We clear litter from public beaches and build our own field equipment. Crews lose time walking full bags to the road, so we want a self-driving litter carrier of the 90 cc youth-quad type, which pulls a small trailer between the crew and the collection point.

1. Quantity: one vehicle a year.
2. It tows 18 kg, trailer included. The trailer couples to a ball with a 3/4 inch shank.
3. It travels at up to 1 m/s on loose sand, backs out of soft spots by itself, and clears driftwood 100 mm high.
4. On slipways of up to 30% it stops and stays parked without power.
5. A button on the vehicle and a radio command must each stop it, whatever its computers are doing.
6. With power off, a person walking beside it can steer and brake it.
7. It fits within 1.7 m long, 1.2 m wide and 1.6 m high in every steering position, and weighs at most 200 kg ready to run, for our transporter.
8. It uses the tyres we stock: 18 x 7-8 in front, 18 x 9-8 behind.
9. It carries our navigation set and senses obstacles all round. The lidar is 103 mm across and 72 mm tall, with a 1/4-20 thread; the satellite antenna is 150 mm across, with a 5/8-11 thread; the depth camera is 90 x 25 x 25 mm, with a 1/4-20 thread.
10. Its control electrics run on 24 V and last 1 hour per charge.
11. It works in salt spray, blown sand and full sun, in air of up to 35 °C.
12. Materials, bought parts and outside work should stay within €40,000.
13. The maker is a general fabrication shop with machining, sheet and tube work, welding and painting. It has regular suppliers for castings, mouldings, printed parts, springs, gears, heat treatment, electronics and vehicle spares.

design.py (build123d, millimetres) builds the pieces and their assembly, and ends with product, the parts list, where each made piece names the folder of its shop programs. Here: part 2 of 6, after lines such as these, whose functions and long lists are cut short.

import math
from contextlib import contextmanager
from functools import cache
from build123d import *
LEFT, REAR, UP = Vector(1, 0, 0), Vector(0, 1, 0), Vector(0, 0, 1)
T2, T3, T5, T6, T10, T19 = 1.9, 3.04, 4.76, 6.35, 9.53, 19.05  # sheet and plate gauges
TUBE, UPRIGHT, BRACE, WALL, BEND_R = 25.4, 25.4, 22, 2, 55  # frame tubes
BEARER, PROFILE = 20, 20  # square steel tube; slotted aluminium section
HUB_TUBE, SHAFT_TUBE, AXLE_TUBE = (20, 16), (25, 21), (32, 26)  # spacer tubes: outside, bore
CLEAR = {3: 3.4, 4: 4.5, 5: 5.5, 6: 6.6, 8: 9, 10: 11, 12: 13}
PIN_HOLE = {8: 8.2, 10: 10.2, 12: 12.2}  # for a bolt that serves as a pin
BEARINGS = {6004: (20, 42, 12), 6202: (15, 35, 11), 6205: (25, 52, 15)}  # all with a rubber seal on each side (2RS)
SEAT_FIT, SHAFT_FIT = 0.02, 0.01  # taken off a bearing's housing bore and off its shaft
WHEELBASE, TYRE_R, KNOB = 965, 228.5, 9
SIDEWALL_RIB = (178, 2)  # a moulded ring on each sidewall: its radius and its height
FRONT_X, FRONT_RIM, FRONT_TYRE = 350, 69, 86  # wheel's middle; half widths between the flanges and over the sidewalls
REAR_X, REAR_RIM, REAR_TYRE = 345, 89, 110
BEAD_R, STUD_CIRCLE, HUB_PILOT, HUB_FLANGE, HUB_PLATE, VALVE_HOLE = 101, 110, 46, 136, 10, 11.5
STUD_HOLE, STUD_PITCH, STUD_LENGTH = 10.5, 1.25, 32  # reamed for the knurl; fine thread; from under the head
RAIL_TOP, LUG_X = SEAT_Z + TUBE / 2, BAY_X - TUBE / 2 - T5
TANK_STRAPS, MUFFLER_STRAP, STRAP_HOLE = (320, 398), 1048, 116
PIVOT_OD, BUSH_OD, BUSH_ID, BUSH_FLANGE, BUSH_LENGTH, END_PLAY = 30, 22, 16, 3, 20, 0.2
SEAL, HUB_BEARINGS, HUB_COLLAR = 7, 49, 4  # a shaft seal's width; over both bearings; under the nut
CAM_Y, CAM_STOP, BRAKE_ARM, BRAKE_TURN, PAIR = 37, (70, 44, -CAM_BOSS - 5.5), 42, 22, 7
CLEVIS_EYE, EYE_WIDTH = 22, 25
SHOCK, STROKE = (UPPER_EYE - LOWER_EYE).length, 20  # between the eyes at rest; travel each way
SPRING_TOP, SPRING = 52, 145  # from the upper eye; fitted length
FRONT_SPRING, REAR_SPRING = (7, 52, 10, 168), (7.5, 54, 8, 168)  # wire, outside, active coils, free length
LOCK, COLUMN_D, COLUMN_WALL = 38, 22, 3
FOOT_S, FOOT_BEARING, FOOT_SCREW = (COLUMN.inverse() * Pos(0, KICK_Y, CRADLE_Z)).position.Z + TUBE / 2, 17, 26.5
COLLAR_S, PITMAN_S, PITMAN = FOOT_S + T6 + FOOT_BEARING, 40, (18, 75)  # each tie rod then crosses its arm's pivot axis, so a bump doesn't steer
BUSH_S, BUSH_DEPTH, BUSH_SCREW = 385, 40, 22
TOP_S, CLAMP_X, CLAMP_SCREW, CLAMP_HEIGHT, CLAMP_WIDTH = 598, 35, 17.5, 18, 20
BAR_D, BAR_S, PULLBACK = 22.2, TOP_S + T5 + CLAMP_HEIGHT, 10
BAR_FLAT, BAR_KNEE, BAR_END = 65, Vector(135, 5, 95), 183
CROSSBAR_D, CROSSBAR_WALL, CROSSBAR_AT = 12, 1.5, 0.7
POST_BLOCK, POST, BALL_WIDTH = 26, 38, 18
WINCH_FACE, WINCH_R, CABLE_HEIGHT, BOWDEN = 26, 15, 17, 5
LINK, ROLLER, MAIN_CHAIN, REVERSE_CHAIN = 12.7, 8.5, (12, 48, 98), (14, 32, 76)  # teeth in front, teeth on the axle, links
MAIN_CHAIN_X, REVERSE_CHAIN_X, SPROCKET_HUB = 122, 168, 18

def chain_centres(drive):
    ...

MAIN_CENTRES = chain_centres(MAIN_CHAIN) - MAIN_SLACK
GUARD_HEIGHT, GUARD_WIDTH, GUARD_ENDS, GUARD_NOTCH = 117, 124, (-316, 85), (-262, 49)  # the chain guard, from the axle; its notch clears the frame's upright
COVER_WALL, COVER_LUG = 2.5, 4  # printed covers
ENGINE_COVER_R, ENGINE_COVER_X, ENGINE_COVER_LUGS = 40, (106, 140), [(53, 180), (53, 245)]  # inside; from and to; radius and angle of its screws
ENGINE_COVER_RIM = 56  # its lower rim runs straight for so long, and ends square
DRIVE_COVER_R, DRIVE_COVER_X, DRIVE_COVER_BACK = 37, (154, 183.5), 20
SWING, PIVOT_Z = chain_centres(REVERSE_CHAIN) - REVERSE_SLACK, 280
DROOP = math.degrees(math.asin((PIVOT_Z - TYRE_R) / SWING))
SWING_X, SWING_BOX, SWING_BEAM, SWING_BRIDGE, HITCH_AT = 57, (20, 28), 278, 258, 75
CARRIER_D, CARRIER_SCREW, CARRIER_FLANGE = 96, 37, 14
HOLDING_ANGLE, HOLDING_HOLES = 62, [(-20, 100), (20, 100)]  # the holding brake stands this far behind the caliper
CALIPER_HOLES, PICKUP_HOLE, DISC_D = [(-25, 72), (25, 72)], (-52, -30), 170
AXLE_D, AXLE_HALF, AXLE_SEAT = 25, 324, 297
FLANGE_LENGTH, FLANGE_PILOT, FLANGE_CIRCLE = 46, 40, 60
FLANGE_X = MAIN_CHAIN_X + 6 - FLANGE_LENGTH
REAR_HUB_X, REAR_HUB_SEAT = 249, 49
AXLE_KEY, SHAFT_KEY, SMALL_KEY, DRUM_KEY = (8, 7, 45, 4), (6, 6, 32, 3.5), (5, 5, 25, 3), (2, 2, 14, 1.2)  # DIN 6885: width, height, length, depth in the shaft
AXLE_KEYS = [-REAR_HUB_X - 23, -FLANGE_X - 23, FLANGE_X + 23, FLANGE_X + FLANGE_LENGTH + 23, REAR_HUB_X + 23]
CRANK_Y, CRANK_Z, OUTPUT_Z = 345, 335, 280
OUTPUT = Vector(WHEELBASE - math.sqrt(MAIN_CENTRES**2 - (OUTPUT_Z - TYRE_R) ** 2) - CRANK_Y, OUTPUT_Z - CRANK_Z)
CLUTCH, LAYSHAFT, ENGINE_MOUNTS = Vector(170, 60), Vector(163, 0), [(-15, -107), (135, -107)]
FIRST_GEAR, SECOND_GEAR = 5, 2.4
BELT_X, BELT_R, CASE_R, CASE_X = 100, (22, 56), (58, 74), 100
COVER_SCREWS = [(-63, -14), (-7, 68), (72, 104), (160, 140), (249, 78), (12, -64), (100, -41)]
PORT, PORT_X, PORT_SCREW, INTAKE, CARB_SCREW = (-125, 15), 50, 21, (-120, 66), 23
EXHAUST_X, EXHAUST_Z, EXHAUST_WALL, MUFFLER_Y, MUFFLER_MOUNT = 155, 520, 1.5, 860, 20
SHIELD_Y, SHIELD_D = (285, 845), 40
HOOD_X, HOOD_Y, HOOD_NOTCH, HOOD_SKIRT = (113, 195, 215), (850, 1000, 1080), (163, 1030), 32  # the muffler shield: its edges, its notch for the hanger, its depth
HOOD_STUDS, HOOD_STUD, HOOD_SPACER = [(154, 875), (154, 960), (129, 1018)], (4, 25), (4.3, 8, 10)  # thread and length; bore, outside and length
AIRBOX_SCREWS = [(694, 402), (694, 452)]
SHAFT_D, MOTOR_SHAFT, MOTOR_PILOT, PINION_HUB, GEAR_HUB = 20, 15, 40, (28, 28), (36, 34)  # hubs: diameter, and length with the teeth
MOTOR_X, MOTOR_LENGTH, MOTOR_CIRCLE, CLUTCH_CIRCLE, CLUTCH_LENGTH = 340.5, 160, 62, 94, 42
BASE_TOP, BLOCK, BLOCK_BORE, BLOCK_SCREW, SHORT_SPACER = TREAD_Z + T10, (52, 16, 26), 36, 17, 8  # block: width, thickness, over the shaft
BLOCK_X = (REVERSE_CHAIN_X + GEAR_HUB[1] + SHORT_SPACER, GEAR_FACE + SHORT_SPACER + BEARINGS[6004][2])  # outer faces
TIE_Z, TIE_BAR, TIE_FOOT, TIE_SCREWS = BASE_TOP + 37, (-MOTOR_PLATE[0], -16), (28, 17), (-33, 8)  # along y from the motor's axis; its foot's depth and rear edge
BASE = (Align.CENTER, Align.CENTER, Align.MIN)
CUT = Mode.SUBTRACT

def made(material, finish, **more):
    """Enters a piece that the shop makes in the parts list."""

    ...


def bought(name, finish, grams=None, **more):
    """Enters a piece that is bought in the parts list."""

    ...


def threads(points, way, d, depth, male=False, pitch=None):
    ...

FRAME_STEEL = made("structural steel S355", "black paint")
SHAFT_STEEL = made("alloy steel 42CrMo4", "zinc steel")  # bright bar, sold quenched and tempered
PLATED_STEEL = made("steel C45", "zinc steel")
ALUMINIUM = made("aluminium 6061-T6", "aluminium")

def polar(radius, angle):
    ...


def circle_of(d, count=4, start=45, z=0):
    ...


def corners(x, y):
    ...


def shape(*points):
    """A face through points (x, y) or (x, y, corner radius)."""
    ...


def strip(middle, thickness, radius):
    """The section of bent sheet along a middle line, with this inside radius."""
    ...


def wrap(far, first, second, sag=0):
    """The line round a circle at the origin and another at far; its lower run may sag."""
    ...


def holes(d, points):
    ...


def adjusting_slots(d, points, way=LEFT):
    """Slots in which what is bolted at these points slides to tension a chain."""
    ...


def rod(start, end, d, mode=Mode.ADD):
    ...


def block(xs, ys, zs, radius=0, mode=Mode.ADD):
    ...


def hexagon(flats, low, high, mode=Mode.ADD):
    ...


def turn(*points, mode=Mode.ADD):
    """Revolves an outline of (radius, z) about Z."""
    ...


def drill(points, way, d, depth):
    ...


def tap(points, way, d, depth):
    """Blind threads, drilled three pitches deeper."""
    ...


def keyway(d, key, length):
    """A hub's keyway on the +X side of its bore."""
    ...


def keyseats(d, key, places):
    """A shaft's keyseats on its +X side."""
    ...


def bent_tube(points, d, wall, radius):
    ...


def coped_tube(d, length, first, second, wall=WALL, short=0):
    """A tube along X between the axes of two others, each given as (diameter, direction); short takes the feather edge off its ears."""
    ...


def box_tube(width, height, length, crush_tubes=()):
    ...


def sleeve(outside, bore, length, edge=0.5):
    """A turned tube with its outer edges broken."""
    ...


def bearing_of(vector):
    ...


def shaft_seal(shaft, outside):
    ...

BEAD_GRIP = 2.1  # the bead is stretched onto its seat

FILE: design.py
def tyre(bead, width, rows, count):
    """rows: over which place across the tread a row of knobs lies, its width, its length in degrees, and its shift in pitches."""
    crown = TYRE_R - KNOB
    outer = [(BEAD_R - BEAD_GRIP, bead - 16), (BEAD_R - BEAD_GRIP, bead - 7), (BEAD_R + 5, bead), (113, bead), (124, bead + 11, 15), (160, width + 2, 70), (crown - 16, width - 8, 31), (crown, 0.3 * width, 90)]
    inner = [(116, bead - 10), (160, width - 6, 50), (crown - 21, width - 14, 24), (crown - 7, 0.3 * width, 80)]
    section = shape(*outer, *[(r, -z, *k) for r, z, *k in reversed(outer)], *[(r, -z, *k) for r, z, *k in inner], *reversed(inner))
    with BuildPart() as carcass:
        with BuildSketch(Plane.XZ):
            add(section)
            with Locations(*[section.closest_points(Vertex(SIDEWALL_RIB[0], side * (width + 10), 0))[0] for side in (-1, 1)]):
                Circle(SIDEWALL_RIB[1])
        revolve(axis=Axis.Z)
        knobs = []
        for across, wide, arc, shift in rows:
            above = Vector(TYRE_R + 10, across)
            root = section.closest_points(Vertex(above))[0]
            high = KNOB if across == 0 else KNOB - 1 if abs(across) < width else KNOB - 3
            outline = Plane.XZ * Pos(root) * Rot(0, 0, bearing_of(above - root)) * shape((-4.5, -wide / 2 - 2), (high, -wide / 2), (high, wide / 2), (-4.5, wide / 2 + 2))
            knob = revolve(outline, Axis.Z, arc, mode=Mode.PRIVATE)
            knobs += [Rot(0, 0, (k + shift) * 360 / count - arc / 2) * knob for k in range(count)]
        add(knobs)
    return carcass.part


@bought("tyre AT18x7-8, tubeless", "#242426 rubber", 3900, material="rubber NR")
def make_front_tyre():
    rows = [(0, 13, 11, 0)] + [(s * a, w, arc, shift) for s in (-1, 1) for a, w, arc, shift in ((26, 15, 11.5, 0.4), (58, 15, 11.5, 0), (112, 14, 10, 0.5))]
    return tyre(FRONT_RIM, FRONT_TYRE, rows, 24)


@bought("tyre AT18x9-8, tubeless", "#242426 rubber", 4900, material="rubber NR")
def make_rear_tyre():
    rows = [(0, 34, 8, 0)] + [(s * a, w, arc, shift) for s in (-1, 1) for a, w, arc, shift in ((44, 32, 8, 0.5), (89, 24, 10, 0), (150, 12, 10, 0.5))]
    return tyre(REAR_RIM, REAR_TYRE, rows, 20)


# ---------------------------------------------------------------- shocks and rod ends

DAMPER = "oil damper 284 mm with 40 mm of stroke and bump stop"
RING_AT, DAMPER_LENGTH, PISTON_AT = SHOCK - SPRING_TOP - SPRING, 190, 120  # from the lower eye


def damper_eye():
    rod((0, -EYE_WIDTH / 2, 0), (0, EYE_WIDTH / 2, 0), 23)
    drill([(0, -EYE_WIDTH / 2, 0)], REAR, 10.1, EYE_WIDTH)


@bought(DAMPER, "black paint", 520, threads=threads([(0, 0, RING_AT - 25)], UP, 35, 40, male=True))
def make_damper_body():
    with BuildPart() as body:
        turn((0, 8), (8, 8), (8, 24), (15, 30), (15, RING_AT - 25), (17.5, RING_AT - 25), (17.5, RING_AT + 15), (15, RING_AT + 15), (15, DAMPER_LENGTH), (6, DAMPER_LENGTH),
             (6, PISTON_AT + 10 + STROKE), (12, PISTON_AT + 10 + STROKE), (12, PISTON_AT - STROKE), (0, PISTON_AT - STROKE))
        damper_eye()
    return body.part


@bought(DAMPER, "blackened steel", 260)
def make_damper_rod():
    piston, buffer = PISTON_AT - SHOCK, DAMPER_LENGTH + STROKE - SHOCK + 0.5
    with BuildPart() as shaft:
        turn((0, piston), (11.96, piston), (11.96, piston + 10), (5.96, piston + 10), (5.96, buffer), (11, buffer), (15, -SPRING_TOP), (28, -SPRING_TOP), (28, 3 - SPRING_TOP),
             (9, 10 - SPRING_TOP), (9, -8), (0, -8))
        damper_eye()
    return shaft.part


@bought("slotted lock nut KM7, M35x1.5", "blackened steel", 53, threads=threads([(0, 0, 0)], -UP, 35, 8))
def make_preload_nut():
    with BuildPart() as nut:
        turn((17.5, 0), (26, 0), (26, -6), (22, -8), (17.5, -8))
        with PolarLocations(26, 4):
            Box(4, 5, 20, mode=CUT)
    return nut.part


def coil(wire, outside, *_):
    with BuildPart() as spring:
        Cylinder(outside / 2, SPRING, align=BASE)
        Cylinder(outside / 2 - wire, SPRING, align=BASE, mode=CUT)
    return spring.part


@made("spring steel", "#3ad62c paint")
def make_front_spring():
    return coil(*FRONT_SPRING)


@made("spring steel", "black paint")
def make_rear_spring():
    return coil(*REAR_SPRING)


ROD_END_NAME = "rod end M8 male with wide ball"


@bought(ROD_END_NAME, "zinc steel", 32, threads=threads([(18, 0, 0)], LEFT, 8, 26, male=True))
def make_rod_end():
    with BuildPart() as end:
        turn((0, -4.5), (10, -4.5), (12.5, -2, 2), (12.5, 2, 2), (10, 4.5), (0, 4.5))
        rod((9, 0, 0), (44, 0, 0), 8)
        Sphere(8.53, mode=CUT)
    return end.part


@bought(ROD_END_NAME, "chrome", 12)
def make_rod_end_ball():
    with BuildPart() as ball:
        Sphere(8.5)
        Cylinder(5.3, BALL_WIDTH)
        Cylinder(4.02, BALL_WIDTH, mode=CUT)
    return ball.part


# ---------------------------------------------------------------- swingarm and rear axle


@FRAME_STEEL
def make_swingarm_beam():
    with BuildPart() as beam:
        with Locations((SWING_BEAM / 2, 0, 0)):
            add(box_tube(SWING_BOX[1], SWING_BOX[0], SWING_BEAM))
        Cylinder(PIVOT_OD / 2, 2 * SWING_BOX[0], mode=CUT)
    return beam.part


@FRAME_STEEL
def make_swingarm_bridge():
    return box_tube(2 * BEARER, SWING_BOX[1], 2 * (SWING_X - SWING_BOX[0]))


@FRAME_STEEL
def make_axle_plate():
    """From the axle: slots let the carrier slide to tension the chains; the ear backs the caliper or carries the guard."""
    with BuildPart() as plate:
        with BuildSketch():
            add(shape((-130, -11, 3), (-35, -54, 25), (45, -54, 20), (HITCH_AT, -20), (HITCH_AT, 20), (50, 85, 11), (-41, 85, 11), (-58, 22, 20), (-130, 11, 3)))
            adjusting_slots(40, [(0, 0)])
            adjusting_slots(CLEAR[10], [(0, -CARRIER_SCREW), (0, CARRIER_SCREW)])
            adjusting_slots(CLEAR[8], [*CALIPER_HOLES, PICKUP_HOLE])
        extrude(amount=T6)
    return plate.part


@made("structural steel S355", "black paint", threads=threads([PICKUP_HOLE], UP, 8, T6))
def make_caliper_carrier():
    """Bolted to the axle carrier through the right axle plate, so that both brakes and the wheel sensor slide with the disc."""
    with BuildPart() as plate:
        with BuildSketch():
            add(shape((-66, -41, 10), (16, -53, 12), (36, -6, 20), (117, 22, 10), (84, 85, 12), (-38, 85, 11), (-38, 10, 20), (-66, -18, 10)))
            holes(AXLE_TUBE[0] + 4, [(0, 0)])
            holes(PIN_HOLE[10], [(0, -CARRIER_SCREW), (0, CARRIER_SCREW)])
            holes(CLEAR[8], CALIPER_HOLES + [Vector(p).rotate(Axis.Z, -HOLDING_ANGLE) for p in HOLDING_HOLES])
            holes(8, [PICKUP_HOLE])
        extrude(amount=T6)
    return plate.part


ADJUSTER_X = SWING_X - CARRIER_FLANGE / 2
ADJUSTER_TAPS = ([(-CARRIER_D / 2, 0, z) for z in (-ADJUSTER_X, ADJUSTER_X)], LEFT, 6, 15)


@FRAME_STEEL
def make_hitch():
    """The tongue lies on z = 0; its upright takes the chain adjusters."""
    with BuildPart() as hitch:
        with BuildSketch(Plane.YZ):
            add(strip([(85, T5 / 2), (T5 / 2, T5 / 2), (T5 / 2, 58)], T5, 1.5 * T5))
        extrude(amount=SWING_X + T6, both=True)
        with BuildSketch():
            add(shape((-SWING_X - T6, -1), (SWING_X + T6, -1), (SWING_X + T6, 24, 8), (16, 85, 16), (-16, 85, 16), (-SWING_X - T6, 24, 8)))
            holes(19.5, [(0, 60)])  # for the 3/4 inch shank of SAE J684
        extrude(amount=60, mode=Mode.INTERSECT)
        drill([(x, 0, 38) for x in (-ADJUSTER_X, ADJUSTER_X)], REAR, CLEAR[6], T5)
    return hitch.part


@made("aluminium 6061-T6", "black paint", threads=threads(*ADJUSTER_TAPS))
def make_axle_carrier():
    seat, depth, flange = (BEARINGS[6205][1] - SEAT_FIT) / 2, SEAL + BEARINGS[6205][2], CARRIER_D / 2
    half = [(22, SWING_X - depth), (seat, SWING_X - depth), (seat, SWING_X - 0.7), (seat + 0.7, SWING_X), (flange - 1, SWING_X), (flange, SWING_X - 1),
            (flange, SWING_X - CARRIER_FLANGE), (30.5, SWING_X - CARRIER_FLANGE)]
    with BuildPart() as carrier:
        turn(*half, *[(r, -z) for r, z in reversed(half)])
        for side in (-1, 1):
            drill([(0, y, side * SWING_X) for y in (-CARRIER_SCREW, CARRIER_SCREW)], UP * -side, 10, CARRIER_FLANGE)
        tap(*ADJUSTER_TAPS)
    return carrier.part


@bought("shaft seal 32x52x7", "black rubber", 18, material="rubber NBR")
def make_axle_seal():
    return shaft_seal(AXLE_TUBE[0], BEARINGS[6205][1])


AXLE_THREAD = (AXLE_SEAT + 3, AXLE_HALF)


@SHAFT_STEEL
def make_rear_axle():
    r, (start, end) = (AXLE_D - SHAFT_FIT) / 2, AXLE_THREAD
    half = [(r, AXLE_SEAT - 1), (r - 1, AXLE_SEAT), (6.7, AXLE_SEAT), (6.7, start), (8, start), (8, end - 1.5), (6.5, end), (0, end)]
    with BuildPart() as axle:
        turn(*half, *[(x, -z) for x, z in reversed(half)])
        keyseats(AXLE_D, AXLE_KEY, AXLE_KEYS)
    return axle.part


BEARING_X = SWING_X - SEAL  # outer face of each axle bearing


@PLATED_STEEL
def make_carrier_spacer():
    return sleeve(*AXLE_TUBE, 2 * (BEARING_X - BEARINGS[6205][2]))


@PLATED_STEEL
def make_seal_sleeve():
    return sleeve(AXLE_TUBE[0], AXLE_D + 0.05, FLANGE_X - BEARING_X, 1)


@PLATED_STEEL
def make_left_axle_spacer():
    return sleeve(*AXLE_TUBE, REAR_HUB_X - FLANGE_X - 2 * FLANGE_LENGTH)


@PLATED_STEEL
def make_right_axle_spacer():
    return sleeve(*AXLE_TUBE, REAR_HUB_X - FLANGE_X - FLANGE_LENGTH)


@PLATED_STEEL
def make_axle_flange():
    face, bore, pilot = MAIN_CHAIN_X - FLANGE_X, AXLE_D / 2 + 0.01, FLANGE_PILOT / 2 - 0.05
    with BuildPart() as flange:
        turn((bore + 0.5, 0), (19.5, 0), (20, 0.5), (20, face - 10), (38, face - 10), (39, face - 9), (39, face), (pilot, face), (pilot, FLANGE_LENGTH - 0.5),
             (pilot - 0.5, FLANGE_LENGTH), (bore + 0.5, FLANGE_LENGTH), (bore, FLANGE_LENGTH - 0.5), (bore, 0.5))
        drill(circle_of(FLANGE_CIRCLE, z=face), -UP, 8, 10)
        keyway(AXLE_D, AXLE_KEY, FLANGE_LENGTH)
    return flange.part


@made("steel C45", "black paint")
def make_rear_hub():
    face, bore, flange, pilot = REAR_X - T2 - REAR_HUB_X, AXLE_D / 2 + 0.01, HUB_FLANGE / 2, HUB_PILOT / 2
    with BuildPart() as hub:
        turn((bore + 0.5, 0), (21, 0), (22, 1), (22, REAR_HUB_SEAT - 12), (26, REAR_HUB_SEAT - 4), (26, face - HUB_PLATE), (flange - 1, face - HUB_PLATE), (flange, face - HUB_PLATE + 1),
             (flange, face - 1), (flange - 1, face), (pilot, face), (pilot, face + 5), (pilot - 1, face + 6), (19, face + 6), (19, REAR_HUB_SEAT), (bore, REAR_HUB_SEAT), (bore, 0.5))
        drill(circle_of(STUD_CIRCLE, z=face), -UP, STUD_HOLE, HUB_PLATE)
        keyway(AXLE_D, AXLE_KEY, REAR_HUB_SEAT)
    return hub.part


def pitch_radius(teeth):
    return LINK / 2 / math.sin(math.pi / teeth)


def sprocket_outline(teeth):
    """A roller's seat lies on +X; the flanks rise from it to a narrow tip."""
    r, seat, step, edges = pitch_radius(teeth), ROLLER / 2 + 0.1, 360 / teeth, []
    foot, tip = Vector(r, 0) + polar(seat, 128), polar(r + 2.5, step / 2 - math.degrees(0.8 / r))
    flip = lambda p: Vector(p.X, -p.Y)
    gap = [Edge.make_line(flip(tip), flip(foot)), Edge.make_three_point_arc(flip(foot), (r - seat, 0), foot), Edge.make_line(foot, tip), Edge.make_line(tip, flip(tip).rotate(Axis.Z, step))]
    for k in range(teeth):
        edges += [edge.rotate(Axis.Z, k * step) for edge in gap]
    return Face(Wire(edges))


def plate_sprocket(teeth, window, circle, count):
    with BuildPart() as sprocket:
        with BuildSketch():
            add(sprocket_outline(teeth))
            holes(FLANGE_PILOT + 0.1, [(0, 0)])
            holes(CLEAR[8], circle_of(FLANGE_CIRCLE))
            holes(window, circle_of(circle, count, 0))
        extrude(amount=T6)
    return sprocket.part


@PLATED_STEEL
def make_axle_sprocket():
    return plate_sprocket(MAIN_CHAIN[1], 34, 126, 8)


@PLATED_STEEL
def make_reverse_sprocket():
    return plate_sprocket(REVERSE_CHAIN[1], 14, 88, 4)


PULLEY_SPLINE, OUTPUT_SPLINE = (14, 12), (17, 14)
OUTPUT_ROOT_PLAY = 0.25  # the sprocket is centred on the spline's outside, and clears its root


def splined_shaft(spline, start, end, root_play=0):
    outside, root = spline
    with BuildSketch(Plane.XY.offset(start), mode=Mode.PRIVATE) as section:
        Circle(outside / 2)
        Rectangle(outside + 2, root - root_play, mode=Mode.INTERSECT)
    extrude(section.sketch, end - start)


def splined_bore(spline):
    outside, root = spline
    with BuildSketch(mode=Mode.PRIVATE) as bore:
        Circle(outside / 2 + 0.02)
        Rectangle(outside + 2, root + 0.04, mode=Mode.INTERSECT)
    extrude(bore.sketch, 200, mode=CUT)


def small_sprocket(teeth, hub, length):
    extrude(sprocket_outline(teeth), T6, dir=UP)
    rod((0, 0, 0), (0, 0, length), hub)


@bought("sprocket 428, 12 teeth, 17 mm spline", "blackened steel", 130)
def make_engine_sprocket():
    with BuildPart() as sprocket:
        small_sprocket(MAIN_CHAIN[0], 32, SPROCKET_HUB)
        splined_bore(OUTPUT_SPLINE)
    return sprocket.part


@bought("sprocket 428, 14 teeth, long hub, bore 20 with keyway", "blackened steel", 260)
def make_drive_sprocket():
    with BuildPart() as sprocket:
        small_sprocket(REVERSE_CHAIN[0], *GEAR_HUB)
        drill([(0, 0, 0)], UP, SHAFT_D + 0.02, GEAR_HUB[1])
        keyway(SHAFT_D, SHAFT_KEY, GEAR_HUB[1])
    return sprocket.part


def chain_sag(drive, span):
    """The spare length hangs in the lower run."""
    return math.sqrt(0.75 * span * (chain_centres(drive) - span))


def chain_rollers(drive, span, start):
    """Rollers round a small sprocket at the origin and a large one on +X, the first at the angle start on the large one; and the angle of one on the small one."""
    few, many, links = drive
    small, large = pitch_radius(few), pitch_radius(many)
    lean = math.degrees(math.acos((small - large) / span))
    on_large, on_small, upper = 2 * lean * many / 360, (360 - 2 * lean) * few / 360, span * math.sin(math.radians(lean)) / LINK
    lower, rollers, phase = links - on_large - on_small - upper, [], 0
    for k in range(links):
        s = (k + (start + lean) * many / 360) % links
        if s < on_large:
            rollers.append(LEFT * span + polar(large, s * 360 / many - lean))
        elif on_large + upper <= s < links - lower:
            phase = lean + (s - on_large - upper) * 360 / few
            rollers.append(polar(small, phase))
        else:
            side, part = (1, (s - on_large) / upper) if s < on_large + upper else (-1, (links - s) / lower)
            sag = 4 * chain_sag(drive, span) * part * (1 - part) * (side < 0)
            rollers.append(LEFT * span * (1 - part) + polar(large * (1 - part) + small * part + sag, side * lean))
    return rollers, phase


def chain(drive, span, slope):
    small, large, sag = pitch_radius(drive[0]), pitch_radius(drive[1]), chain_sag(drive, span)
    with BuildPart() as loop:
        with BuildSketch(Plane.XY.offset(-3.7), Plane.XY.offset(T6 + 0.7)):
            add(Face(wrap((span, 0), small + 5.5, large + 5.5, sag)))
            add(Face(wrap((span, 0), small - 5.5, large - 5.5, sag)), mode=CUT)
        extrude(amount=3)
        with BuildSketch(Plane.XY.offset(-0.7)):
            with Locations(*chain_rollers(drive, span, slope)[0]):
                Circle(ROLLER / 2)
        extrude(amount=T6 + 1.4)
    return loop.part


MAIN_SLOPE = math.degrees(math.asin((OUTPUT_Z - TYRE_R) / MAIN_CENTRES))


@bought("roller chain 428, 98 links", "blackened steel", 870)
def make_main_chain():
    return chain(MAIN_CHAIN, MAIN_CENTRES, MAIN_SLOPE)


@bought("roller chain 428, 76 links", "blackened steel", 680)
def make_reverse_chain():
    return chain(REVERSE_CHAIN, SWING, DROOP)


GUARD_SLOPE = round(DROOP - MAIN_SLOPE + math.degrees(math.asin((pitch_radius(MAIN_CHAIN[1]) - pitch_radius(MAIN_CHAIN[0])) / MAIN_CENTRES)))  # against the swingarm


@made("aluminium 5052-H32", "black paint")
def make_chain_guard():
    """X runs along the main chain's top run. The flange lies on z = 0, against the axle plate; roof and skirt cover both chains up to their front covers."""
    (front, back), (notch, narrow), top, low = GUARD_ENDS, GUARD_NOTCH, GUARD_HEIGHT, 52
    with BuildPart() as guard:
        with BuildSketch(Plane.YZ.offset(front)):
            add(strip([(low, T3 / 2), (top, T3 / 2), (top, GUARD_WIDTH), (low, GUARD_WIDTH)], T3, 4))
        extrude(amount=back - front)
        with BuildSketch(Plane.XZ.offset(-low)):
            add(shape((front, -1), (notch, -1), (notch, narrow, 10), (front, narrow)))
        extrude(amount=-top, mode=CUT)
        extrude(shape((front, top - 25, 6), (-35, low, 40), (back, low, 10), (back, top + T3), (front, top + T3)), 2 * GUARD_WIDTH, dir=UP, mode=Mode.INTERSECT)
        drill([Vector(p).rotate(Axis.Z, -GUARD_SLOPE) for p in CALIPER_HOLES], UP, CLEAR[8], T3)
    return guard.part


ENGINE_COVER_SCREWS = [polar(*lug) for lug in ENGINE_COVER_LUGS]


@made("PA12", "black plastic")
def make_engine_sprocket_cover():
    """From the output shaft and the face of its bosses; the rim opens rearward with the chain's two runs."""
    depth, far, flare = ENGINE_COVER_X[1] - ENGINE_COVER_X[0], polar(150, -12), 44
    lower_rim = Rot(0, 0, bearing_of(far) - math.degrees(math.asin(flare / far.length)))
    with BuildPart() as cover:
        extrude(Face(wrap(far, ENGINE_COVER_R + COVER_WALL, ENGINE_COVER_R + COVER_WALL + flare)), depth, dir=UP)
        fillet(cover.edges().group_by(Axis.Z)[-1], COVER_WALL)
        for screw in ENGINE_COVER_SCREWS:
            extrude(Face(wrap(screw, 22, WASHERS[6][1] / 2)), COVER_LUG, dir=UP)
        extrude(Face(wrap(far, ENGINE_COVER_R, ENGINE_COVER_R + flare)), depth - COVER_WALL, dir=UP, mode=CUT)
        extrude(shape((-70, -66), (88, -66, 12), (88, 70), (-70, 70)), depth, dir=UP, mode=Mode.INTERSECT)
        with Locations(lower_rim * Pos(ENGINE_COVER_RIM, -ENGINE_COVER_R)):
            Box(8 * COVER_WALL, 4 * COVER_WALL, depth - COVER_WALL, align=(Align.MIN, Align.CENTER, Align.MIN), mode=CUT)
        drill(ENGINE_COVER_SCREWS, UP, CLEAR[6], COVER_LUG)
    return cover.part


@made("PA12", "black plastic")
def make_drive_sprocket_cover():
    """From the countershaft and the cover's inboard face. It stands on the base, passes under the motor, and is screwed to the bearing block's front edge."""
    depth, floor, outside, lug = DRIVE_COVER_X[1] - DRIVE_COVER_X[0], BASE_TOP - PIVOT_Z, DRIVE_COVER_R + COVER_WALL, -BLOCK[0] / 2
    seat, slot, under_motor = BLOCK_X[0] - DRIVE_COVER_X[0], GEAR_HUB[0] / 2 + 2, MOTOR_X - MOTOR_LENGTH - 1.5 - DRIVE_COVER_X[0]
    with BuildPart() as cover:
        extrude(shape((-outside, floor), (DRIVE_COVER_BACK, floor), (DRIVE_COVER_BACK, outside), (-outside, outside, outside)), depth, dir=UP)
        inside = shape((-DRIVE_COVER_R, floor), (DRIVE_COVER_BACK, floor), (DRIVE_COVER_BACK, DRIVE_COVER_R), (-DRIVE_COVER_R, DRIVE_COVER_R, DRIVE_COVER_R))
        extrude(Pos(0, 0, COVER_WALL) * inside, depth - 2 * COVER_WALL, dir=UP, mode=CUT)
        block((-outside, DRIVE_COVER_BACK), (slot - 1, outside), (under_motor, depth), mode=CUT)
        extrude(Pos(0, 0, depth - COVER_WALL) * Face(wrap((outside, 0), slot, slot)), COVER_WALL, dir=UP, mode=CUT)
        block((lug - COVER_LUG, lug), (floor, 0), (depth, seat + BLOCK[1]))
        drill([(lug, TIE_Z - PIVOT_Z, seat + BLOCK[1] / 2)], -LEFT, CLEAR[6], COVER_LUG)
    return cover.part


@made("stainless steel 420", "stainless steel")
def make_brake_disc():
    with BuildPart() as disc:
        with BuildSketch():
            Circle(DISC_D / 2)
            holes(FLANGE_PILOT + 0.1, [(0, 0)])
            holes(CLEAR[8], circle_of(FLANGE_CIRCLE))
            holes(12, circle_of(2 * Vector(PICKUP_HOLE).length, 16, 0))  # read by the wheel sensor
            holes(6, circle_of(DISC_D - 20, 16, 11.25))
        extrude(amount=T3)
    return disc.part


CALIPER = "cable-operated disc brake caliper with pads and return spring"
CALIPER_X = SWING_X + 2 * T6  # the caliper carrier's outer face
DISC_GAP = MAIN_CHAIN_X - CALIPER_X
CALIPER_TAPS = ([(x, y, 0) for x, y in CALIPER_HOLES], UP, 8, 18)
CALIPER_CAM = (0, 78, DISC_GAP + T3 + 18)
CALIPER_STOP = Vector(CALIPER_CAM) + Vector(50, BRAKE_ARM, 2)


@bought(CALIPER, "dark grey paint", 520, threads=threads(*CALIPER_TAPS))
def make_caliper():
    with BuildPart() as caliper:
        block((-35, 35), (62, 82), (0, DISC_GAP - 14), 9)
        block((-32, 32), (66, 102), (DISC_GAP - 14, CALIPER_CAM[2]), 10)
        x, y, z = CALIPER_STOP
        block((20, x + 3), (90, 100), (z - 12, z - 2))
        block((x - 3, x + 3), (90, y + 14), (z - 12, z + 6))
        drill([(x - 3, y, z), (x - 3, y + PAIR, z)], LEFT, BOWDEN + 0.2, 6)
        rod((0, 0, DISC_GAP - 0.3), (0, 0, DISC_GAP + T3 + 0.3), DISC_D + 4, CUT)
        drill([CALIPER_CAM], -UP, 10, 6)
        drill([Vector(CALIPER_CAM) - UP * 6], -UP, 16, 6)
        drill(*CALIPER_TAPS)
    return caliper.part

@bought(CALIPER, "zinc steel", 32)
def make_caliper_lever():
    """The motor's wire and the hand lever's each slide through its end and pull by a nipple of their own, so neither pushes the other back."""
    with BuildPart() as lever:
        turn((0, -11.9), (7.9, -11.9), (7.9, -6.1), (4.97, -6.1), (4.97, 0.1), (0, 0.1))
        with BuildSketch(Plane.XY.offset(0.1)):
            add(Face(wrap((BRAKE_ARM, 0), 9, 5)))
        extrude(amount=4)
    return lever.part


HOLDING_TAPS, MAGNET_D, MAGNET_AT = ([(x, y, 0) for x, y in HOLDING_HOLES], UP, 8, 18), 100, Vector(0, 84, DISC_GAP + T3 + 14)


@bought("spring-applied disc brake caliper, 3.5 kN, released by a sealed 24 V 45 W coil or by its hand lever", "black paint", 3200, threads=threads(*HOLDING_TAPS))
def make_holding_brake():
    """Without current its springs clamp the disc with 211 N m. It stands as released"""
    with BuildPart() as brake:
        block((-30, 30), (90, 110), (0, DISC_GAP - 14), 9)
        block((-30, 30), (66, 112), (DISC_GAP - 14, MAGNET_AT.Z), 10)
        with Locations(MAGNET_AT):
            Cylinder(MAGNET_D / 2, 44, align=BASE)
        fillet(brake.edges().group_by(Axis.Z)[-1], 4)
        rod(MAGNET_AT + UP * 44, MAGNET_AT + UP * 52, 22)
        block((-6, 6), (MAGNET_AT.Y, MAGNET_AT.Y + 100), (MAGNET_AT.Z + 47, MAGNET_AT.Z + 51), 3)  # hand release
        rod(MAGNET_AT + Vector(0, 0, 26), MAGNET_AT + Vector(0, MAGNET_D / 2 + 8, 26), 12)  # gland
        rod((0, 0, DISC_GAP - 0.3), (0, 0, DISC_GAP + T3 + 0.3), DISC_D + 4, CUT)
        drill(*HOLDING_TAPS)
    return brake.part


@bought("magnetic wheel sensor M8, 12 V", "stainless steel", 30, threads=threads([(0, 0, -18)], UP, 8, DISC_GAP + 16.5, male=True))
def make_wheel_sensor():
    with BuildPart() as sensor:
        turn((0, -26), (2.5, -26), (3.2, -18), (4, -18), (4, DISC_GAP - 1.5), (0, DISC_GAP - 1.5))
    return sensor.part


# ---------------------------------------------------------------- engine, belt drive, tank and exhaust

ENGINE = "four-stroke petrol motor, 89 cc, 3.9 kW, with 12 V starter and 12:1 gearbox"
FIRST_PINION = (CLUTCH - LAYSHAFT).length / (1 + FIRST_GEAR)
SECOND_PINION = (OUTPUT - LAYSHAFT).length / (1 + SECOND_GEAR)
SHAFT_SHOULDER, VARIATOR_END, CLUTCH_END, BELL_R = 66, 120, 144, 53.5
COVER_TAPS = ([(x, y, CASE_X) for x, y in COVER_SCREWS], -UP, 6, 16)
PORT_TAPS = ([(PORT[0] + x, PORT[1], PORT_X) for x in (-PORT_SCREW, PORT_SCREW)], -UP, 6, 14)
INTAKE_TAPS = ([(*INTAKE, z) for z in (-CARB_SCREW, CARB_SCREW)], -REAR, 6, 14)
SPROCKET_TAPS = ([OUTPUT + screw + UP * ENGINE_COVER_X[0] for screw in ENGINE_COVER_SCREWS], -UP, 6, 16)


@bought(ENGINE, "#2c2c2e paint", 21500, threads=threads(*COVER_TAPS) + threads(*PORT_TAPS) + threads(*INTAKE_TAPS) + threads(*SPROCKET_TAPS))
def make_engine():
    """Seen from the left: x runs back from the crankshaft, y up and z to the left."""
    with BuildPart() as engine:
        turn((0, -124), (50, -124), (70, -112, 10), (70, -70), (72, -70), (72, 55), (0, 55))  # fan shroud and crankcase
        with BuildSketch(Plane.XY.offset(-50)):
            add(shape((0, -70), (OUTPUT.X + 52, OUTPUT.Y - 52, 50), (OUTPUT.X + 52, -10, 40), (CLUTCH.X + 30, 100, 35), (CLUTCH.X - 35, 100, 30), (90, 56, 20), (0, 56)))
        extrude(amount=105)
        for x, y in ENGINE_MOUNTS:
            block((x - 14, x + 14), (y - 13, -60), (-40, 40), 12)
            rod((x, y, -LUG_X), (x, y, LUG_X), 24)
        block((-150, -50), (-18, 48), (-33, 33), 10)  # cylinder
        for k in range(6):
            block((-104 + 8 * k, -101 + 8 * k), (-30, 60), (-45, 45))
        block((-152, -98), (-26, INTAKE[1]), (-42, PORT_X), 8)  # head
        block((-166, -152), (-16, 50), (-34, 38), 6)
        rod((-135, 15, -42), (-135, 15, -72), 12)  # plug cap
        rod((62, 78, -62), (62, 78, 40), 52)  # starter
        with BuildSketch(Plane.XY.offset(55)):
            add(Face(wrap(CLUTCH, *CASE_R)))
            with Locations(*COVER_SCREWS):
                Circle(8)
        extrude(amount=CASE_X - 55)
        extrude(Pos(0, 0, 62) * Face(wrap(CLUTCH, CASE_R[0] - 4, CASE_R[1] - 4)), CASE_X, dir=UP, mode=CUT)
        for screw in ENGINE_COVER_SCREWS:  # the output bearing's housing, with two bosses for the sprocket's cover
            extrude(Pos(OUTPUT + UP * 55) * Face(wrap(screw, 22, 7)), ENGINE_COVER_X[0] - 55, dir=UP)
        drill([(0, 0, -30), CLUTCH - UP * 30, OUTPUT - UP * 30], UP, 20, 140)
        drill([LAYSHAFT - UP * 30], UP, 20, 70)
        drill([(0, 0, -20)], UP, 90, 40)  # flywheels
        drill([CLUTCH + UP * 8], UP, 2 * FIRST_PINION + 4, 14)
        drill([LAYSHAFT + UP * 8], UP, 2 * FIRST_PINION * FIRST_GEAR + 2, 14)
        drill([LAYSHAFT - UP * 18], UP, 2 * SECOND_PINION + 2, 18)
        drill([OUTPUT - UP * 18], UP, 2 * SECOND_PINION * SECOND_GEAR + 2, 18)
        drill([(x, y, -LUG_X) for x, y in ENGINE_MOUNTS], UP, 10.5, 2 * LUG_X)
        drill([(*PORT, PORT_X)], -UP, 19, 30)
        drill([(*PORT, PORT_X)], -UP, 30.4, 3)  # gasket
        drill([(*INTAKE, 0)], -REAR, 18, 25)
        for taps in (COVER_TAPS, PORT_TAPS, INTAKE_TAPS, SPROCKET_TAPS):
            drill(*taps)
    return engine.part


def pulley_shaft(end):
    """A journal, then a splined seat, and the nut's thread."""
    rod((0, 0, -29.9), (0, 0, SHAFT_SHOULDER), 19.94)
    splined_shaft(PULLEY_SPLINE, SHAFT_SHOULDER, end - 1)
    rod((0, 0, end - 1), (0, 0, end + 13), 10)


@bought(ENGINE, "steel", 1900, threads=threads([(0, 0, VARIATOR_END - 1)], UP, 10, 14, male=True))
def make_crankshaft():
    with BuildPart() as shaft:
        pulley_shaft(VARIATOR_END)
        rod((0, 0, -19.9), (0, 0, 19.9), 88)
    return shaft.part


@bought(ENGINE, "steel", 300, threads=threads([(0, 0, CLUTCH_END - 1)], UP, 10, 14, male=True))
def make_clutch_shaft():
    with BuildPart() as shaft:
        pulley_shaft(CLUTCH_END)
        rod((0, 0, 8.1), (0, 0, 21.9), 2 * FIRST_PINION - 0.4)
    return shaft.part


@bought(ENGINE, "steel", 700)
def make_layshaft():
    with BuildPart() as shaft:
        rod((0, 0, -29.9), (0, 0, 39.9), 19.94)
        rod((0, 0, 8.1), (0, 0, 21.9), 2 * FIRST_PINION * FIRST_GEAR - 0.4)
        rod((0, 0, -17.9), (0, 0, -0.1), 2 * SECOND_PINION - 0.4)
    return shaft.part


OUTPUT_END = MAIN_CHAIN_X + T6


@bought(ENGINE, "steel", 850, threads=threads([(0, 0, OUTPUT_END - 0.5)], -UP, 6, 18))
def make_output_shaft():
    with BuildPart() as shaft:
        rod((0, 0, -29.9), (0, 0, OUTPUT_END - SPROCKET_HUB), 19.94)
        splined_shaft(OUTPUT_SPLINE, OUTPUT_END - SPROCKET_HUB, OUTPUT_END - 0.5, OUTPUT_ROOT_PLAY)
        rod((0, 0, -17.9), (0, 0, -0.1), 2 * SECOND_PINION * SECOND_GEAR - 0.4)
        drill([(0, 0, OUTPUT_END - 0.5)], -UP, 6, 18)
    return shaft.part


def belt_flank(pitch, radius):
    """Half the width of a 16 x 8 belt's 30 degree groove at this radius."""
    return 8 + (radius - pitch - 4) * math.tan(math.radians(15))


@bought("variator pulley 92 mm with six rollers", "aluminium", 620)
def make_variator():
    low, high = belt_flank(BELT_R[0], 14), belt_flank(BELT_R[0], 46)
    with BuildPart() as pulley:
        turn((0, SHAFT_SHOULDER), (30, SHAFT_SHOULDER), (42, SHAFT_SHOULDER + 6), (42, BELT_X - high - 2), (46, BELT_X - high - 2), (46, BELT_X - high), (14, BELT_X - low),
             (14, BELT_X + low), (46, BELT_X + high), (46, BELT_X + high + 2), (14, BELT_X + high), (14, VARIATOR_END), (0, VARIATOR_END))
        with Locations((0, 0, BELT_X + high + 2)):
            with PolarLocations(36, 12):
                Box(16, 1.5, 8)
        splined_bore(PULLEY_SPLINE)
    return pulley.part


@bought("sprung driven pulley 124 mm with centrifugal clutch that grips at 950 rpm", "steel", 1750)
def make_clutch_pulley():
    low, high = belt_flank(BELT_R[1], 40), belt_flank(BELT_R[1], 63)
    with BuildPart() as pulley:
        turn((0, SHAFT_SHOULDER), (14, SHAFT_SHOULDER), (14, BELT_X - low - 6), (63, BELT_X - high - 2), (63, BELT_X - high), (40, BELT_X - low), (40, BELT_X + low),
             (63, BELT_X + high), (63, BELT_X + high + 2), (26, BELT_X + high + 2), (26, CLUTCH_END - 26), (BELL_R, CLUTCH_END - 26), (BELL_R, CLUTCH_END, 5), (0, CLUTCH_END))
        drill(circle_of(70, 2, z=CLUTCH_END), -UP, 12, 4)
        splined_bore(PULLEY_SPLINE)
    return pulley.part


@bought("V belt 16 x 8 x 610", "black rubber", 90, material="rubber CR")
def make_drive_belt():
    inner = belt_flank(0, -4)
    with BuildPart() as belt:
        path = wrap(CLUTCH, *BELT_R)
        across = Plane(path @ 0, x_dir=(path % 0).cross(UP), z_dir=-(path % 0))
        sweep(across * shape((-4, -inner), (4, -8), (4, 8), (-4, inner)), path)
    return belt.part


@bought("die-cast transmission cover for the 89 cc motor, with gasket and foam inlet filter", "#2c2c2e paint", 780)
def make_belt_cover():
    depth, dome, wall, bell = 40, 64, 3, BELL_R + 4
    inlet = Pos(-6, -2) * Rot(0, 0, bearing_of(CLUTCH))
    with BuildPart() as cover:
        extrude(Face(wrap(CLUTCH, *CASE_R)), depth, dir=UP)
        fillet(cover.edges().group_by(Axis.Z)[-1], 8)
        with Locations(CLUTCH):
            Cylinder(bell + wall, dome, align=BASE)
        fillet(cover.edges().group_by(Axis.Z)[-1], 6)
        with BuildSketch():
            with Locations(*COVER_SCREWS):
                Circle(8)
        extrude(amount=8)
        with BuildSketch(Plane.XY.offset(depth)):
            with Locations(Pos(CLUTCH * 0.42) * Rot(0, 0, bearing_of(CLUTCH))):
                with GridLocations(0, 16, 1, 4):
                    SlotOverall(60, 4)
        extrude(amount=2)
        with BuildSketch(Plane.XY.offset(depth)):
            with Locations(inlet):
                RectangleRounded(60, 60, 12)  # holds the foam that the cooling air passes
        extrude(amount=10)
        extrude(Face(wrap(CLUTCH, CASE_R[0] - 4, CASE_R[1] - 4)), depth - wall - 3, dir=UP, mode=CUT)
        drill([CLUTCH], UP, 2 * bell, dome - wall)
        with BuildSketch(Plane.XY.offset(depth + 10)):
            with Locations(inlet):
                with GridLocations(0, 10, 1, 5):
                    SlotOverall(44, 4)
        extrude(amount=-2, mode=CUT)
        drill(COVER_SCREWS, UP, CLEAR[6], 8)
    return cover.part


CARBURETTOR = "carburettor 16 mm with manifold, throttle pulley, return spring and inlet for 6 mm hose"
THROTTLE_SHAFT, THROTTLE_R = (62, 48, -19), 17
THROTTLE_STOP = Vector(THROTTLE_SHAFT) + Vector(THROTTLE_R, 34, -6)
FUEL_HOSE, HOSE_SPIGOT, FUEL_INLET = (10, 5.5), (6, 18), Vector(64, 19, 22)  # outside and bore; both spigots' diameter and length


def hose_spigot(place):
    """A nipple for 6 mm hose with a bead behind its tip, along z of this place."""
    r, length = HOSE_SPIGOT[0] / 2, HOSE_SPIGOT[1]
    section = Plane.XZ * shape((0, 0), (r, 0), (r, length - 4), (r + 0.4, length - 3.5), (r - 0.4, length), (0, length))
    revolve(place * section, Axis(place.position, place.z_axis.direction))


@bought(CARBURETTOR, "aluminium", 480)
def make_carburettor():
    """In the engine's axes, from the intake flange."""
    with BuildPart() as carb:
        block((-15, 15), (0, 6), (-CARB_SCREW - 8, CARB_SCREW + 8))
        rod((0, 0, 0), (0, 48, 0), 26)
        with Locations((0, 48, 0)):
            Sphere(13.5)
        rod((0, 48, 0), (108, 48, 0), 25)
        block((44, 84), (26, 66), (-19, 19), 5)
        block((42, 86), (12, 26), (-22, 22), 4)  # float bowl
        rod((64, 66, 0), (64, 84, 0), 28)
        hose_spigot(Pos(FUEL_INLET))
        drill([FUEL_INLET - UP * 10], UP, 4, HOSE_SPIGOT[1] + 10)
        x, y, z = THROTTLE_STOP
        block((x - 5, x + 5), (60, y + 2), (-19, -15))
        block((x - 5, x + 5), (y - 2, y + 2), (z - 6, -15))
        drill([(x, y - 2, z)], REAR, BOWDEN + 0.2, 4)
        drill([(0, 0, 0)], REAR, 18, 48)
        drill([(108, 48, 0)], -LEFT, 16, 106)
        drill([THROTTLE_SHAFT], UP, 6, 4)
        drill([Vector(THROTTLE_SHAFT) + UP * 4], UP, 10, 4)
        drill([(0, 0, z) for z in (-CARB_SCREW, CARB_SCREW)], REAR, CLEAR[6], 6)
    return carb.part


@bought(CARBURETTOR, "zinc steel", 20)
def make_throttle_pulley():
    with BuildPart() as pulley:
        turn((0, 7.9), (4.9, 7.9), (4.9, 4.1), (2.97, 4.1), (2.97, -0.1), (6, -0.1), (6, -2), (19, -2), (19, -3), (14.5, -3), (14.5, -9), (19, -9), (19, -10), (0, -10))
    return pulley.part


@bought("air filter box with foam element", "black plastic", 520)
def make_airbox():
    """From its lower screw: x runs back, y up and z to the left."""
    rise = AIRBOX_SCREWS[1][1] - AIRBOX_SCREWS[0][1]
    with BuildPart() as box:
        block((12, 145), (-30, rise + 18), (0, 62), 14)
        fillet(box.edges().group_by(Axis.Z)[-1], 8)
        block((10, 147), (-32, rise + 20), (38, 42), 16)
        block((-9, 20), (-10, rise + 10), (0, 5), 6)
        rod((12, rise / 2, 24), (-6, rise / 2, 24), 25)
        drill([(-6, rise / 2, 24)], LEFT, 19, 40)
        drill([(0, 0, 0), (0, rise, 0)], UP, CLEAR[6], 5)
    return box.part


HEADER = [(0, 0, 0), (EXHAUST_X - PORT_X - T5, 0, 0), (EXHAUST_X - PORT_X - T5, 0, EXHAUST_Z - CRANK_Z - PORT[1]),
          (EXHAUST_X - PORT_X - T5, MUFFLER_Y + 20 - CRANK_Y - PORT[0], EXHAUST_Z - CRANK_Z - PORT[1])]


@made("mild steel S235", "#3a3d44 paint")
def make_exhaust_pipe():
    return bent_tube(HEADER, BRACE, EXHAUST_WALL, BEND_R)


@made("mild steel S235", "#3a3d44 paint")
def make_exhaust_flange():
    with BuildPart() as flange:
        with BuildSketch():
            SlotOverall(2 * PORT_SCREW + 22, 34)
            holes(BRACE - 3, [(0, 0)])
            holes(CLEAR[6], [(-PORT_SCREW, 0), (PORT_SCREW, 0)])
        extrude(amount=T5)
    return flange.part


@bought("slotted exhaust heat shield 40 x 560 with a band clamp at each end, for 22 mm pipe", "black paint", 420)
def make_heat_shield():
    length, r, pipe = SHIELD_Y[1] - SHIELD_Y[0], SHIELD_D / 2, BRACE / 2 + 0.02
    half = [(pipe, length / 2 - 14), (pipe, length / 2), (pipe + 2, length / 2), (pipe + 2, length / 2 - 12), (r, length / 2 - 24)]
    with BuildPart() as shield:
        turn((r - 1, 24.5 - length / 2), (r - 1, length / 2 - 24.5), *half, *[(x, -z) for x, z in reversed(half)])
        for z in (6 - length / 2, length / 2 - 6):
            rod((-9, -pipe - 4, z), (9, -pipe - 4, z), 7)  # the clamps' screws
        with BuildSketch(Plane.YZ):
            with GridLocations(0, 48, 1, 10):
                SlotOverall(30, 6, rotation=90)
        extrude(amount=r + 1, mode=CUT)
    return shield.part


@bought("exhaust gasket, crush ring 30 x 23 x 4", "copper", 4)
def make_exhaust_gasket():
    with BuildPart() as gasket:
        turn((11.5, 0), (15, 0), (15, 3), (11.5, 3))  # as crushed
    return gasket.part


@bought("muffler with spark arrester, hanger and band clamp on its slit inlet, 22 mm", "black paint", 1700)
def make_muffler():
    """Along z from its inlet; x runs inboard and y up."""
    tab, along = RAIL_TOP + T6 + MUFFLER_MOUNT - EXHAUST_Z, MUFFLER_STRAP - MUFFLER_Y
    with BuildPart() as muffler:
        turn((BRACE / 2 + 0.05, 0), (14, 0), (14, 20), (38, 36, 8), (38, 205, 10), (12, 212), (12, 232), (10, 232), (10, 190), (8, 190), (8, 20.5), (BRACE / 2 + 0.05, 20.5))
        turn((14, 3), (15.5, 3), (15.5, 16), (14, 16))
        rod((-14, -19, 9.5), (14, -19, 9.5), 9)  # the clamp's screw
        block((-2, 2), (36, tab + 3), (along - 12, along + 12))
        block((-2, EXHAUST_X - STRAP_HOLE + 10), (tab, tab + 3), (along - 12, along + 12))
        drill([(EXHAUST_X - STRAP_HOLE, tab, along)], REAR, CLEAR[6], 3)
    return muffler.part


HOOD_AT = (HOOD_X[0], HOOD_Y[0])


@made("aluminium 5052-H32", "black paint", inside="aluminium")
def make_muffler_shield():
    """Hangs between the muffler and the shelf; X runs rearward, Y outboard and Z down. The side toward the muffler stays bright, to reflect its heat.
    The skirt turns the hot air outboard, past the shelf and the outrigger."""
    (skirt, narrow, wide), (front, knee, back), (notch_x, notch_y) = HOOD_X, HOOD_Y, HOOD_NOTCH
    outline = [(skirt - 1, front, 0), (narrow, front, 10), (wide, knee, 50), (wide, back, 10), (notch_x, back, 5), (notch_x, notch_y, 5), (skirt - 1, notch_y, 0)]
    with BuildPart() as shield:
        with BuildSketch(Plane.YZ):
            add(strip([(wide - skirt, T3 / 2), (T3 / 2, T3 / 2), (T3 / 2, HOOD_SKIRT)], T3, 4))
        extrude(amount=back - front)
        extrude(shape(*[(y - front, x - skirt, radius) for x, y, radius in outline]), HOOD_SKIRT, dir=UP, mode=Mode.INTERSECT)
        drill([(y - front, x - skirt, 0) for x, y in HOOD_STUDS], UP, HOOD_STUD[0], T3)
    return shield.part


@bought("stainless spacer 8 x 4.3 x 10, for M4", "stainless steel", 3)
def make_shield_spacer():
    return make_ring(*HOOD_SPACER)


MOUNT_THREAD = ([(0, 0, MUFFLER_MOUNT)], -UP, 6, 8)


@bought("silicone bobbin mount 20 x 20, 55 Shore A, with steel end plates, M6 stud and M6 thread", "black rubber", 18,
        threads=threads([(0, 0, 0)], -UP, 6, 10, male=True) + threads(*MOUNT_THREAD))
def make_muffler_mount():
    """The hot exhaust grows by 3.5 along its length, and shears it with about 50 N."""
    r = MUFFLER_MOUNT / 2
    with BuildPart() as mount:
        turn((0, -10), (3, -10), (3, 0), (r, 0), (r, 2), (r - 0.5, 2), (r - 0.5, MUFFLER_MOUNT - 2), (r, MUFFLER_MOUNT - 2), (r, MUFFLER_MOUNT), (0, MUFFLER_MOUNT))
        drill(*MOUNT_THREAD)
    return mount.part


TANK_Z, FILLER_Y, FILLER_TOP, TANK_WALL = RAIL_TOP + T6, 300, 171, 3
FILLER_D, FILLER_BORE, NECK, TANK_LUG, TANK_BUSH = 60, 36, 19, 5, (12, 2.5)  # each lug lies between two rubber bushes: their neck and flange
TANK = [(218, 62, 140), (238, 86, 160), (290, 100, 168), (345, 100, 152), (392, 93, 116), (416, 80, 74)]  # y, half width, height
TAP_AT, TAP_D, TAP_BODY = (40, -50), 12, 11
TANK_BOLTS = [(x, y - FILLER_Y) for x in (-STRAP_HOLE, STRAP_HOLE) for y in TANK_STRAPS]
TAP_THREAD = ([(*TAP_AT, 0)], UP, TAP_D, 10)


def tank_body(wall):
    sections = []
    for k, (y, half, height) in enumerate(TANK):
        y += wall * ((k == 0) - (k == len(TANK) - 1))
        side, top, crown = half - 1.1 * wall, height - 1.35 * wall, min(0.6 * half, 0.5 * height) - wall
        sections.append(Plane.XZ.offset(FILLER_Y - y) * shape((-side, wall, 12 - wall), (side, wall, 12 - wall), (side * 0.9, top, crown), (-side * 0.9, top, crown)))
    return Solid.make_loft([section.outer_wire() for section in sections])


@bought("blow-moulded 4 litre fuel tank for a youth quad, with M42x3 neck and moulded-in M12 outlet", "#1d1d22 plastic", 620, material="HDPE",
        threads=threads(*TAP_THREAD) + threads([(0, 0, FILLER_TOP + NECK)], -UP, 42, 13, male=True))
def make_fuel_tank():
    with BuildPart() as tank:
        add(tank_body(0))
        for y in TANK_STRAPS:
            block((-STRAP_HOLE - 12, STRAP_HOLE + 12), (y - FILLER_Y - 13, y - FILLER_Y + 13), (-1, TANK_LUG - 1), 6)
        add(tank_body(TANK_WALL), mode=CUT)
        rod((*TAP_AT, 0), (*TAP_AT, 10), TAP_D + 8)
        turn((0, FILLER_TOP - 22), (FILLER_D / 2, FILLER_TOP - 22), (FILLER_D / 2, FILLER_TOP + 3, 3), (21, FILLER_TOP + 3), (21, FILLER_TOP + NECK), (0, FILLER_TOP + NECK))
        drill([(0, 0, FILLER_TOP + NECK)], -UP, FILLER_BORE, 60)
        drill(*TAP_THREAD)
        drill([(x, y, -1) for x, y in TANK_BOLTS], UP, TANK_BUSH[0], TANK_LUG)
    return tank.part


@bought("flanged rubber mounting bush 12 x 18 with steel sleeve, for M6", "black rubber", 4, material="rubber NBR")
def make_tank_bush():
    neck, flange = TANK_BUSH
    with BuildPart() as bush:
        turn((CLEAR[6] / 2, -TANK_LUG / 2), (neck / 2 + 0.1, -TANK_LUG / 2), (neck / 2 + 0.1, 0), (9, 0), (9, flange), (CLEAR[6] / 2, flange))
    return bush.part


@bought("screw-in fuel tap M12 with sealing ring and strainer, for 6 mm hose", "zinc steel", 24, threads=threads([(0, 0, 0)], UP, TAP_D, 9, male=True))
def make_fuel_tap():
    with BuildPart() as tap:
        turn((0, -TAP_BODY), (7, -TAP_BODY), (7, 0), (TAP_D / 2, 0), (TAP_D / 2, 9), (4, 9), (4, 24), (0, 24))
        hose_spigot(at((0, 0, -TAP_BODY), -UP))
        hexagon(17, -4, 0)
        block((6, 15), (-2, 2), (-10, -5))  # lever
        drill([(0, 0, 24)], -UP, 4, 24 + TAP_BODY + HOSE_SPIGOT[1])
    return tap.part


HOSE_FROM = Vector(TAP_AT[0], FILLER_Y + TAP_AT[1], TANK_Z + TANK_BUSH[1] - TAP_BODY)  # both ends stop 1 short of a shoulder
HOSE_TO = Vector(FUEL_INLET.Z + 1, CRANK_Y + INTAKE[0] + FUEL_INLET.X, CRANK_Z + INTAKE[1] + FUEL_INLET.Y)


@bought("petrol hose 5.5 x 10, NBR, 210 long", "#b4c4bc plastic", 16, material="rubber NBR")
def make_fuel_hose():
    """From the tap; it falls all the way to the carburettor."""
    end = HOSE_TO - HOSE_FROM
    route = [(0, 0, 0), (0, 0, -45), (40, end.Y, -90), (40, end.Y, end.Z), tuple(end)]
    return bent_tube(route, FUEL_HOSE[0], (FUEL_HOSE[0] - FUEL_HOSE[1]) / 2, 32)


@bought("spring band clip for 10 mm hose", "stainless steel", 1.2)
def make_hose_clip():
    bore = FUEL_HOSE[0] / 2 - 0.15
    with BuildPart() as clip:
        turn((bore, 0), (bore + 0.7, 0), (bore + 0.7, 6), (bore, 6))
        for x in (-3, 2.3):
            block((x, x + 0.7), (bore - 0.1, bore + 5), (1.5, 4.5))  # ears
    return clip.part


@bought("vented fuel cap M42x3 with its gasket", "black plastic", 45, threads=threads([(0, 0, 0)], -UP, 42, 12))
def make_fuel_cap():
    with BuildPart() as cap:
        turn((0, 0), (21, 0), (21, -12), (33, -12), (33, 6, 4), (14, 10), (0, 10))
        with PolarLocations(35, 10):
            Cylinder(4.5, 40, mode=CUT)
        rod((0, 0, 10), (0, 0, 20), 6)
    return cap.part


# ---------------------------------------------------------------- steering column and handlebar

COLUMN_FOOT = COLLAR_S + 8  # where the tube begins
FOOT_UNIT = "flange bearing unit KFL002, sealed"


@bought(FOOT_UNIT, "zinc steel", 45)
def make_foot_bearing():
    with BuildPart() as housing:
        with BuildSketch():
            add(shape((-FOOT_SCREW - 7, -6, 5), (0, -23, 18), (FOOT_SCREW + 7, -6, 5), (FOOT_SCREW + 7, 6, 5), (0, 23, 18), (-FOOT_SCREW - 7, 6, 5)))
            holes(7, [(-FOOT_SCREW, 0), (FOOT_SCREW, 0)])
        extrude(amount=5.5)
        Cylinder(19, 13, align=BASE)
        turn((0, 0), (13, 0), (13, 2), (14.5, 2), (14.5, 11), (13, 11), (13, 13), (0, 13), mode=CUT)
    return housing.part


@bought(FOOT_UNIT, "steel", 35)
def make_foot_bearing_insert():
    with BuildPart() as insert:
        turn((7.5, 0), (11, 0), (11, 2.05), (14.46, 2.05), (14.46, 10.95), (11, 10.95), (11, FOOT_BEARING), (7.5, FOOT_BEARING))
    return insert.part


STUB_THREAD = (-FOOT_BEARING - 19, -FOOT_BEARING - 2)


@FRAME_STEEL
def make_column_stub():
    """From the collar that stands on the bearing."""
    seat, collar, spigot, (end, start) = (15 - SHAFT_FIT) / 2, COLUMN_FOOT - COLLAR_S, COLUMN_D / 2 - COLUMN_WALL - 0.1, STUB_THREAD
    with BuildPart() as stub:
        turn((0, end), (4.8, end), (6, end + 1.2), (6, start), (4.9, start), (4.9, start + 3), (seat - 0.5, start + 3), (seat, start + 3.5), (seat, 0), (COLUMN_D / 2, 0),
             (COLUMN_D / 2, collar), (spigot, collar), (spigot, collar + 24), (spigot - 1, collar + 25), (0, collar + 25))
    return stub.part


@FRAME_STEEL
def make_column_tube():
    with BuildPart() as tube:
        with BuildSketch():
            Circle(COLUMN_D / 2)
            Circle(COLUMN_D / 2 - COLUMN_WALL, mode=CUT)
        extrude(amount=TOP_S - 1 - COLUMN_FOOT)
    return tube.part


PITMAN_FLANK = (Vector(18, -18), Vector(PITMAN) + Vector(11, 12))


@FRAME_STEEL
def make_pitman_plate():
    (x, y), (front, back) = PITMAN, PITMAN_FLANK
    with BuildPart() as plate:
        with BuildSketch():
            add(shape((-front.X, front.Y, 17), (front.X, front.Y, 17), (back.X, back.Y, 10), (-back.X, back.Y, 10)))
            holes(COLUMN_D + 0.2, [(0, 0)])
            holes(PIN_HOLE[8], [(-x, y), (x, y)])
        extrude(amount=T6)
    return plate.part


CLAMP_SCREWS = corners(CLAMP_X, CLAMP_SCREW)


@FRAME_STEEL
def make_column_flange():
    with BuildPart() as flange:
        with BuildSketch():
            RectangleRounded(2 * CLAMP_X + 22, 2 * CLAMP_SCREW + 20, 8)
            holes(COLUMN_D + 0.2, [(0, 0)])
            holes(6, CLAMP_SCREWS)
        extrude(amount=T6)
    return flange.part


def half_clamp(width, length, depth, bore, gap, screw, d):
    """One half of a split block: its bore lies along Y on z = 0."""
    with BuildPart() as half:
        with BuildSketch(Plane.XZ):
            with Locations((0, (depth + gap) / 2)):
                Rectangle(width, depth - gap)
            Circle(bore / 2, mode=CUT)
        extrude(amount=length / 2, both=True)
        drill([(-screw, 0, depth), (screw, 0, depth)], -UP, d, depth)
    return half.part


@made("acetal (POM)", "black plastic")
def make_front_column_bush():
    return half_clamp(64, 30, BUSH_DEPTH, COLUMN_D + 0.3, 0, BUSH_SCREW, CLEAR[8])


@made("acetal (POM)", "black plastic")
def make_rear_column_bush():
    return half_clamp(64, 30, 20, COLUMN_D + 0.3, 0, BUSH_SCREW, CLEAR[8])


@ALUMINIUM
def make_bar_clamp():
    return half_clamp(50, CLAMP_WIDTH, CLAMP_HEIGHT, BAR_D, 1, CLAMP_SCREW, CLEAR[6])


@ALUMINIUM
def make_post_block():
    with BuildPart() as post:
        add(half_clamp(50, CLAMP_WIDTH, POST_BLOCK, BAR_D, 1, CLAMP_SCREW, 6))
        drill([(0, 0, 0)], UP, 8, POST_BLOCK)
    return post.part


@ALUMINIUM
def make_ball_post():
    with BuildPart() as post:
        turn((4.2, 0), (8.5, 0), (9, 0.5), (9, 6), (5.5, POST - 4), (5.5, POST), (4.2, POST))
    return post.part


BAR_HALF = [Vector(BAR_FLAT, 0, 0), BAR_KNEE, BAR_KNEE + polar(BAR_END, PULLBACK)]
HANDLEBAR = [(-p.X, p.Y, p.Z) for p in reversed(BAR_HALF)] + [tuple(p) for p in BAR_HALF]
BAR_BEND, RISER = 45, BAR_KNEE - BAR_HALF[0]
CROSSBAR_END = BAR_HALF[0] + RISER * CROSSBAR_AT


@FRAME_STEEL
def make_handlebar():
    return bent_tube(HANDLEBAR, BAR_D, WALL, BAR_BEND)


@FRAME_STEEL
def make_crossbar():
    slope = RISER.get_angle(LEFT)
    return coped_tube(CROSSBAR_D, 2 * CROSSBAR_END.X, (BAR_D, polar(1, -slope)), (BAR_D, polar(1, slope)), CROSSBAR_WALL)
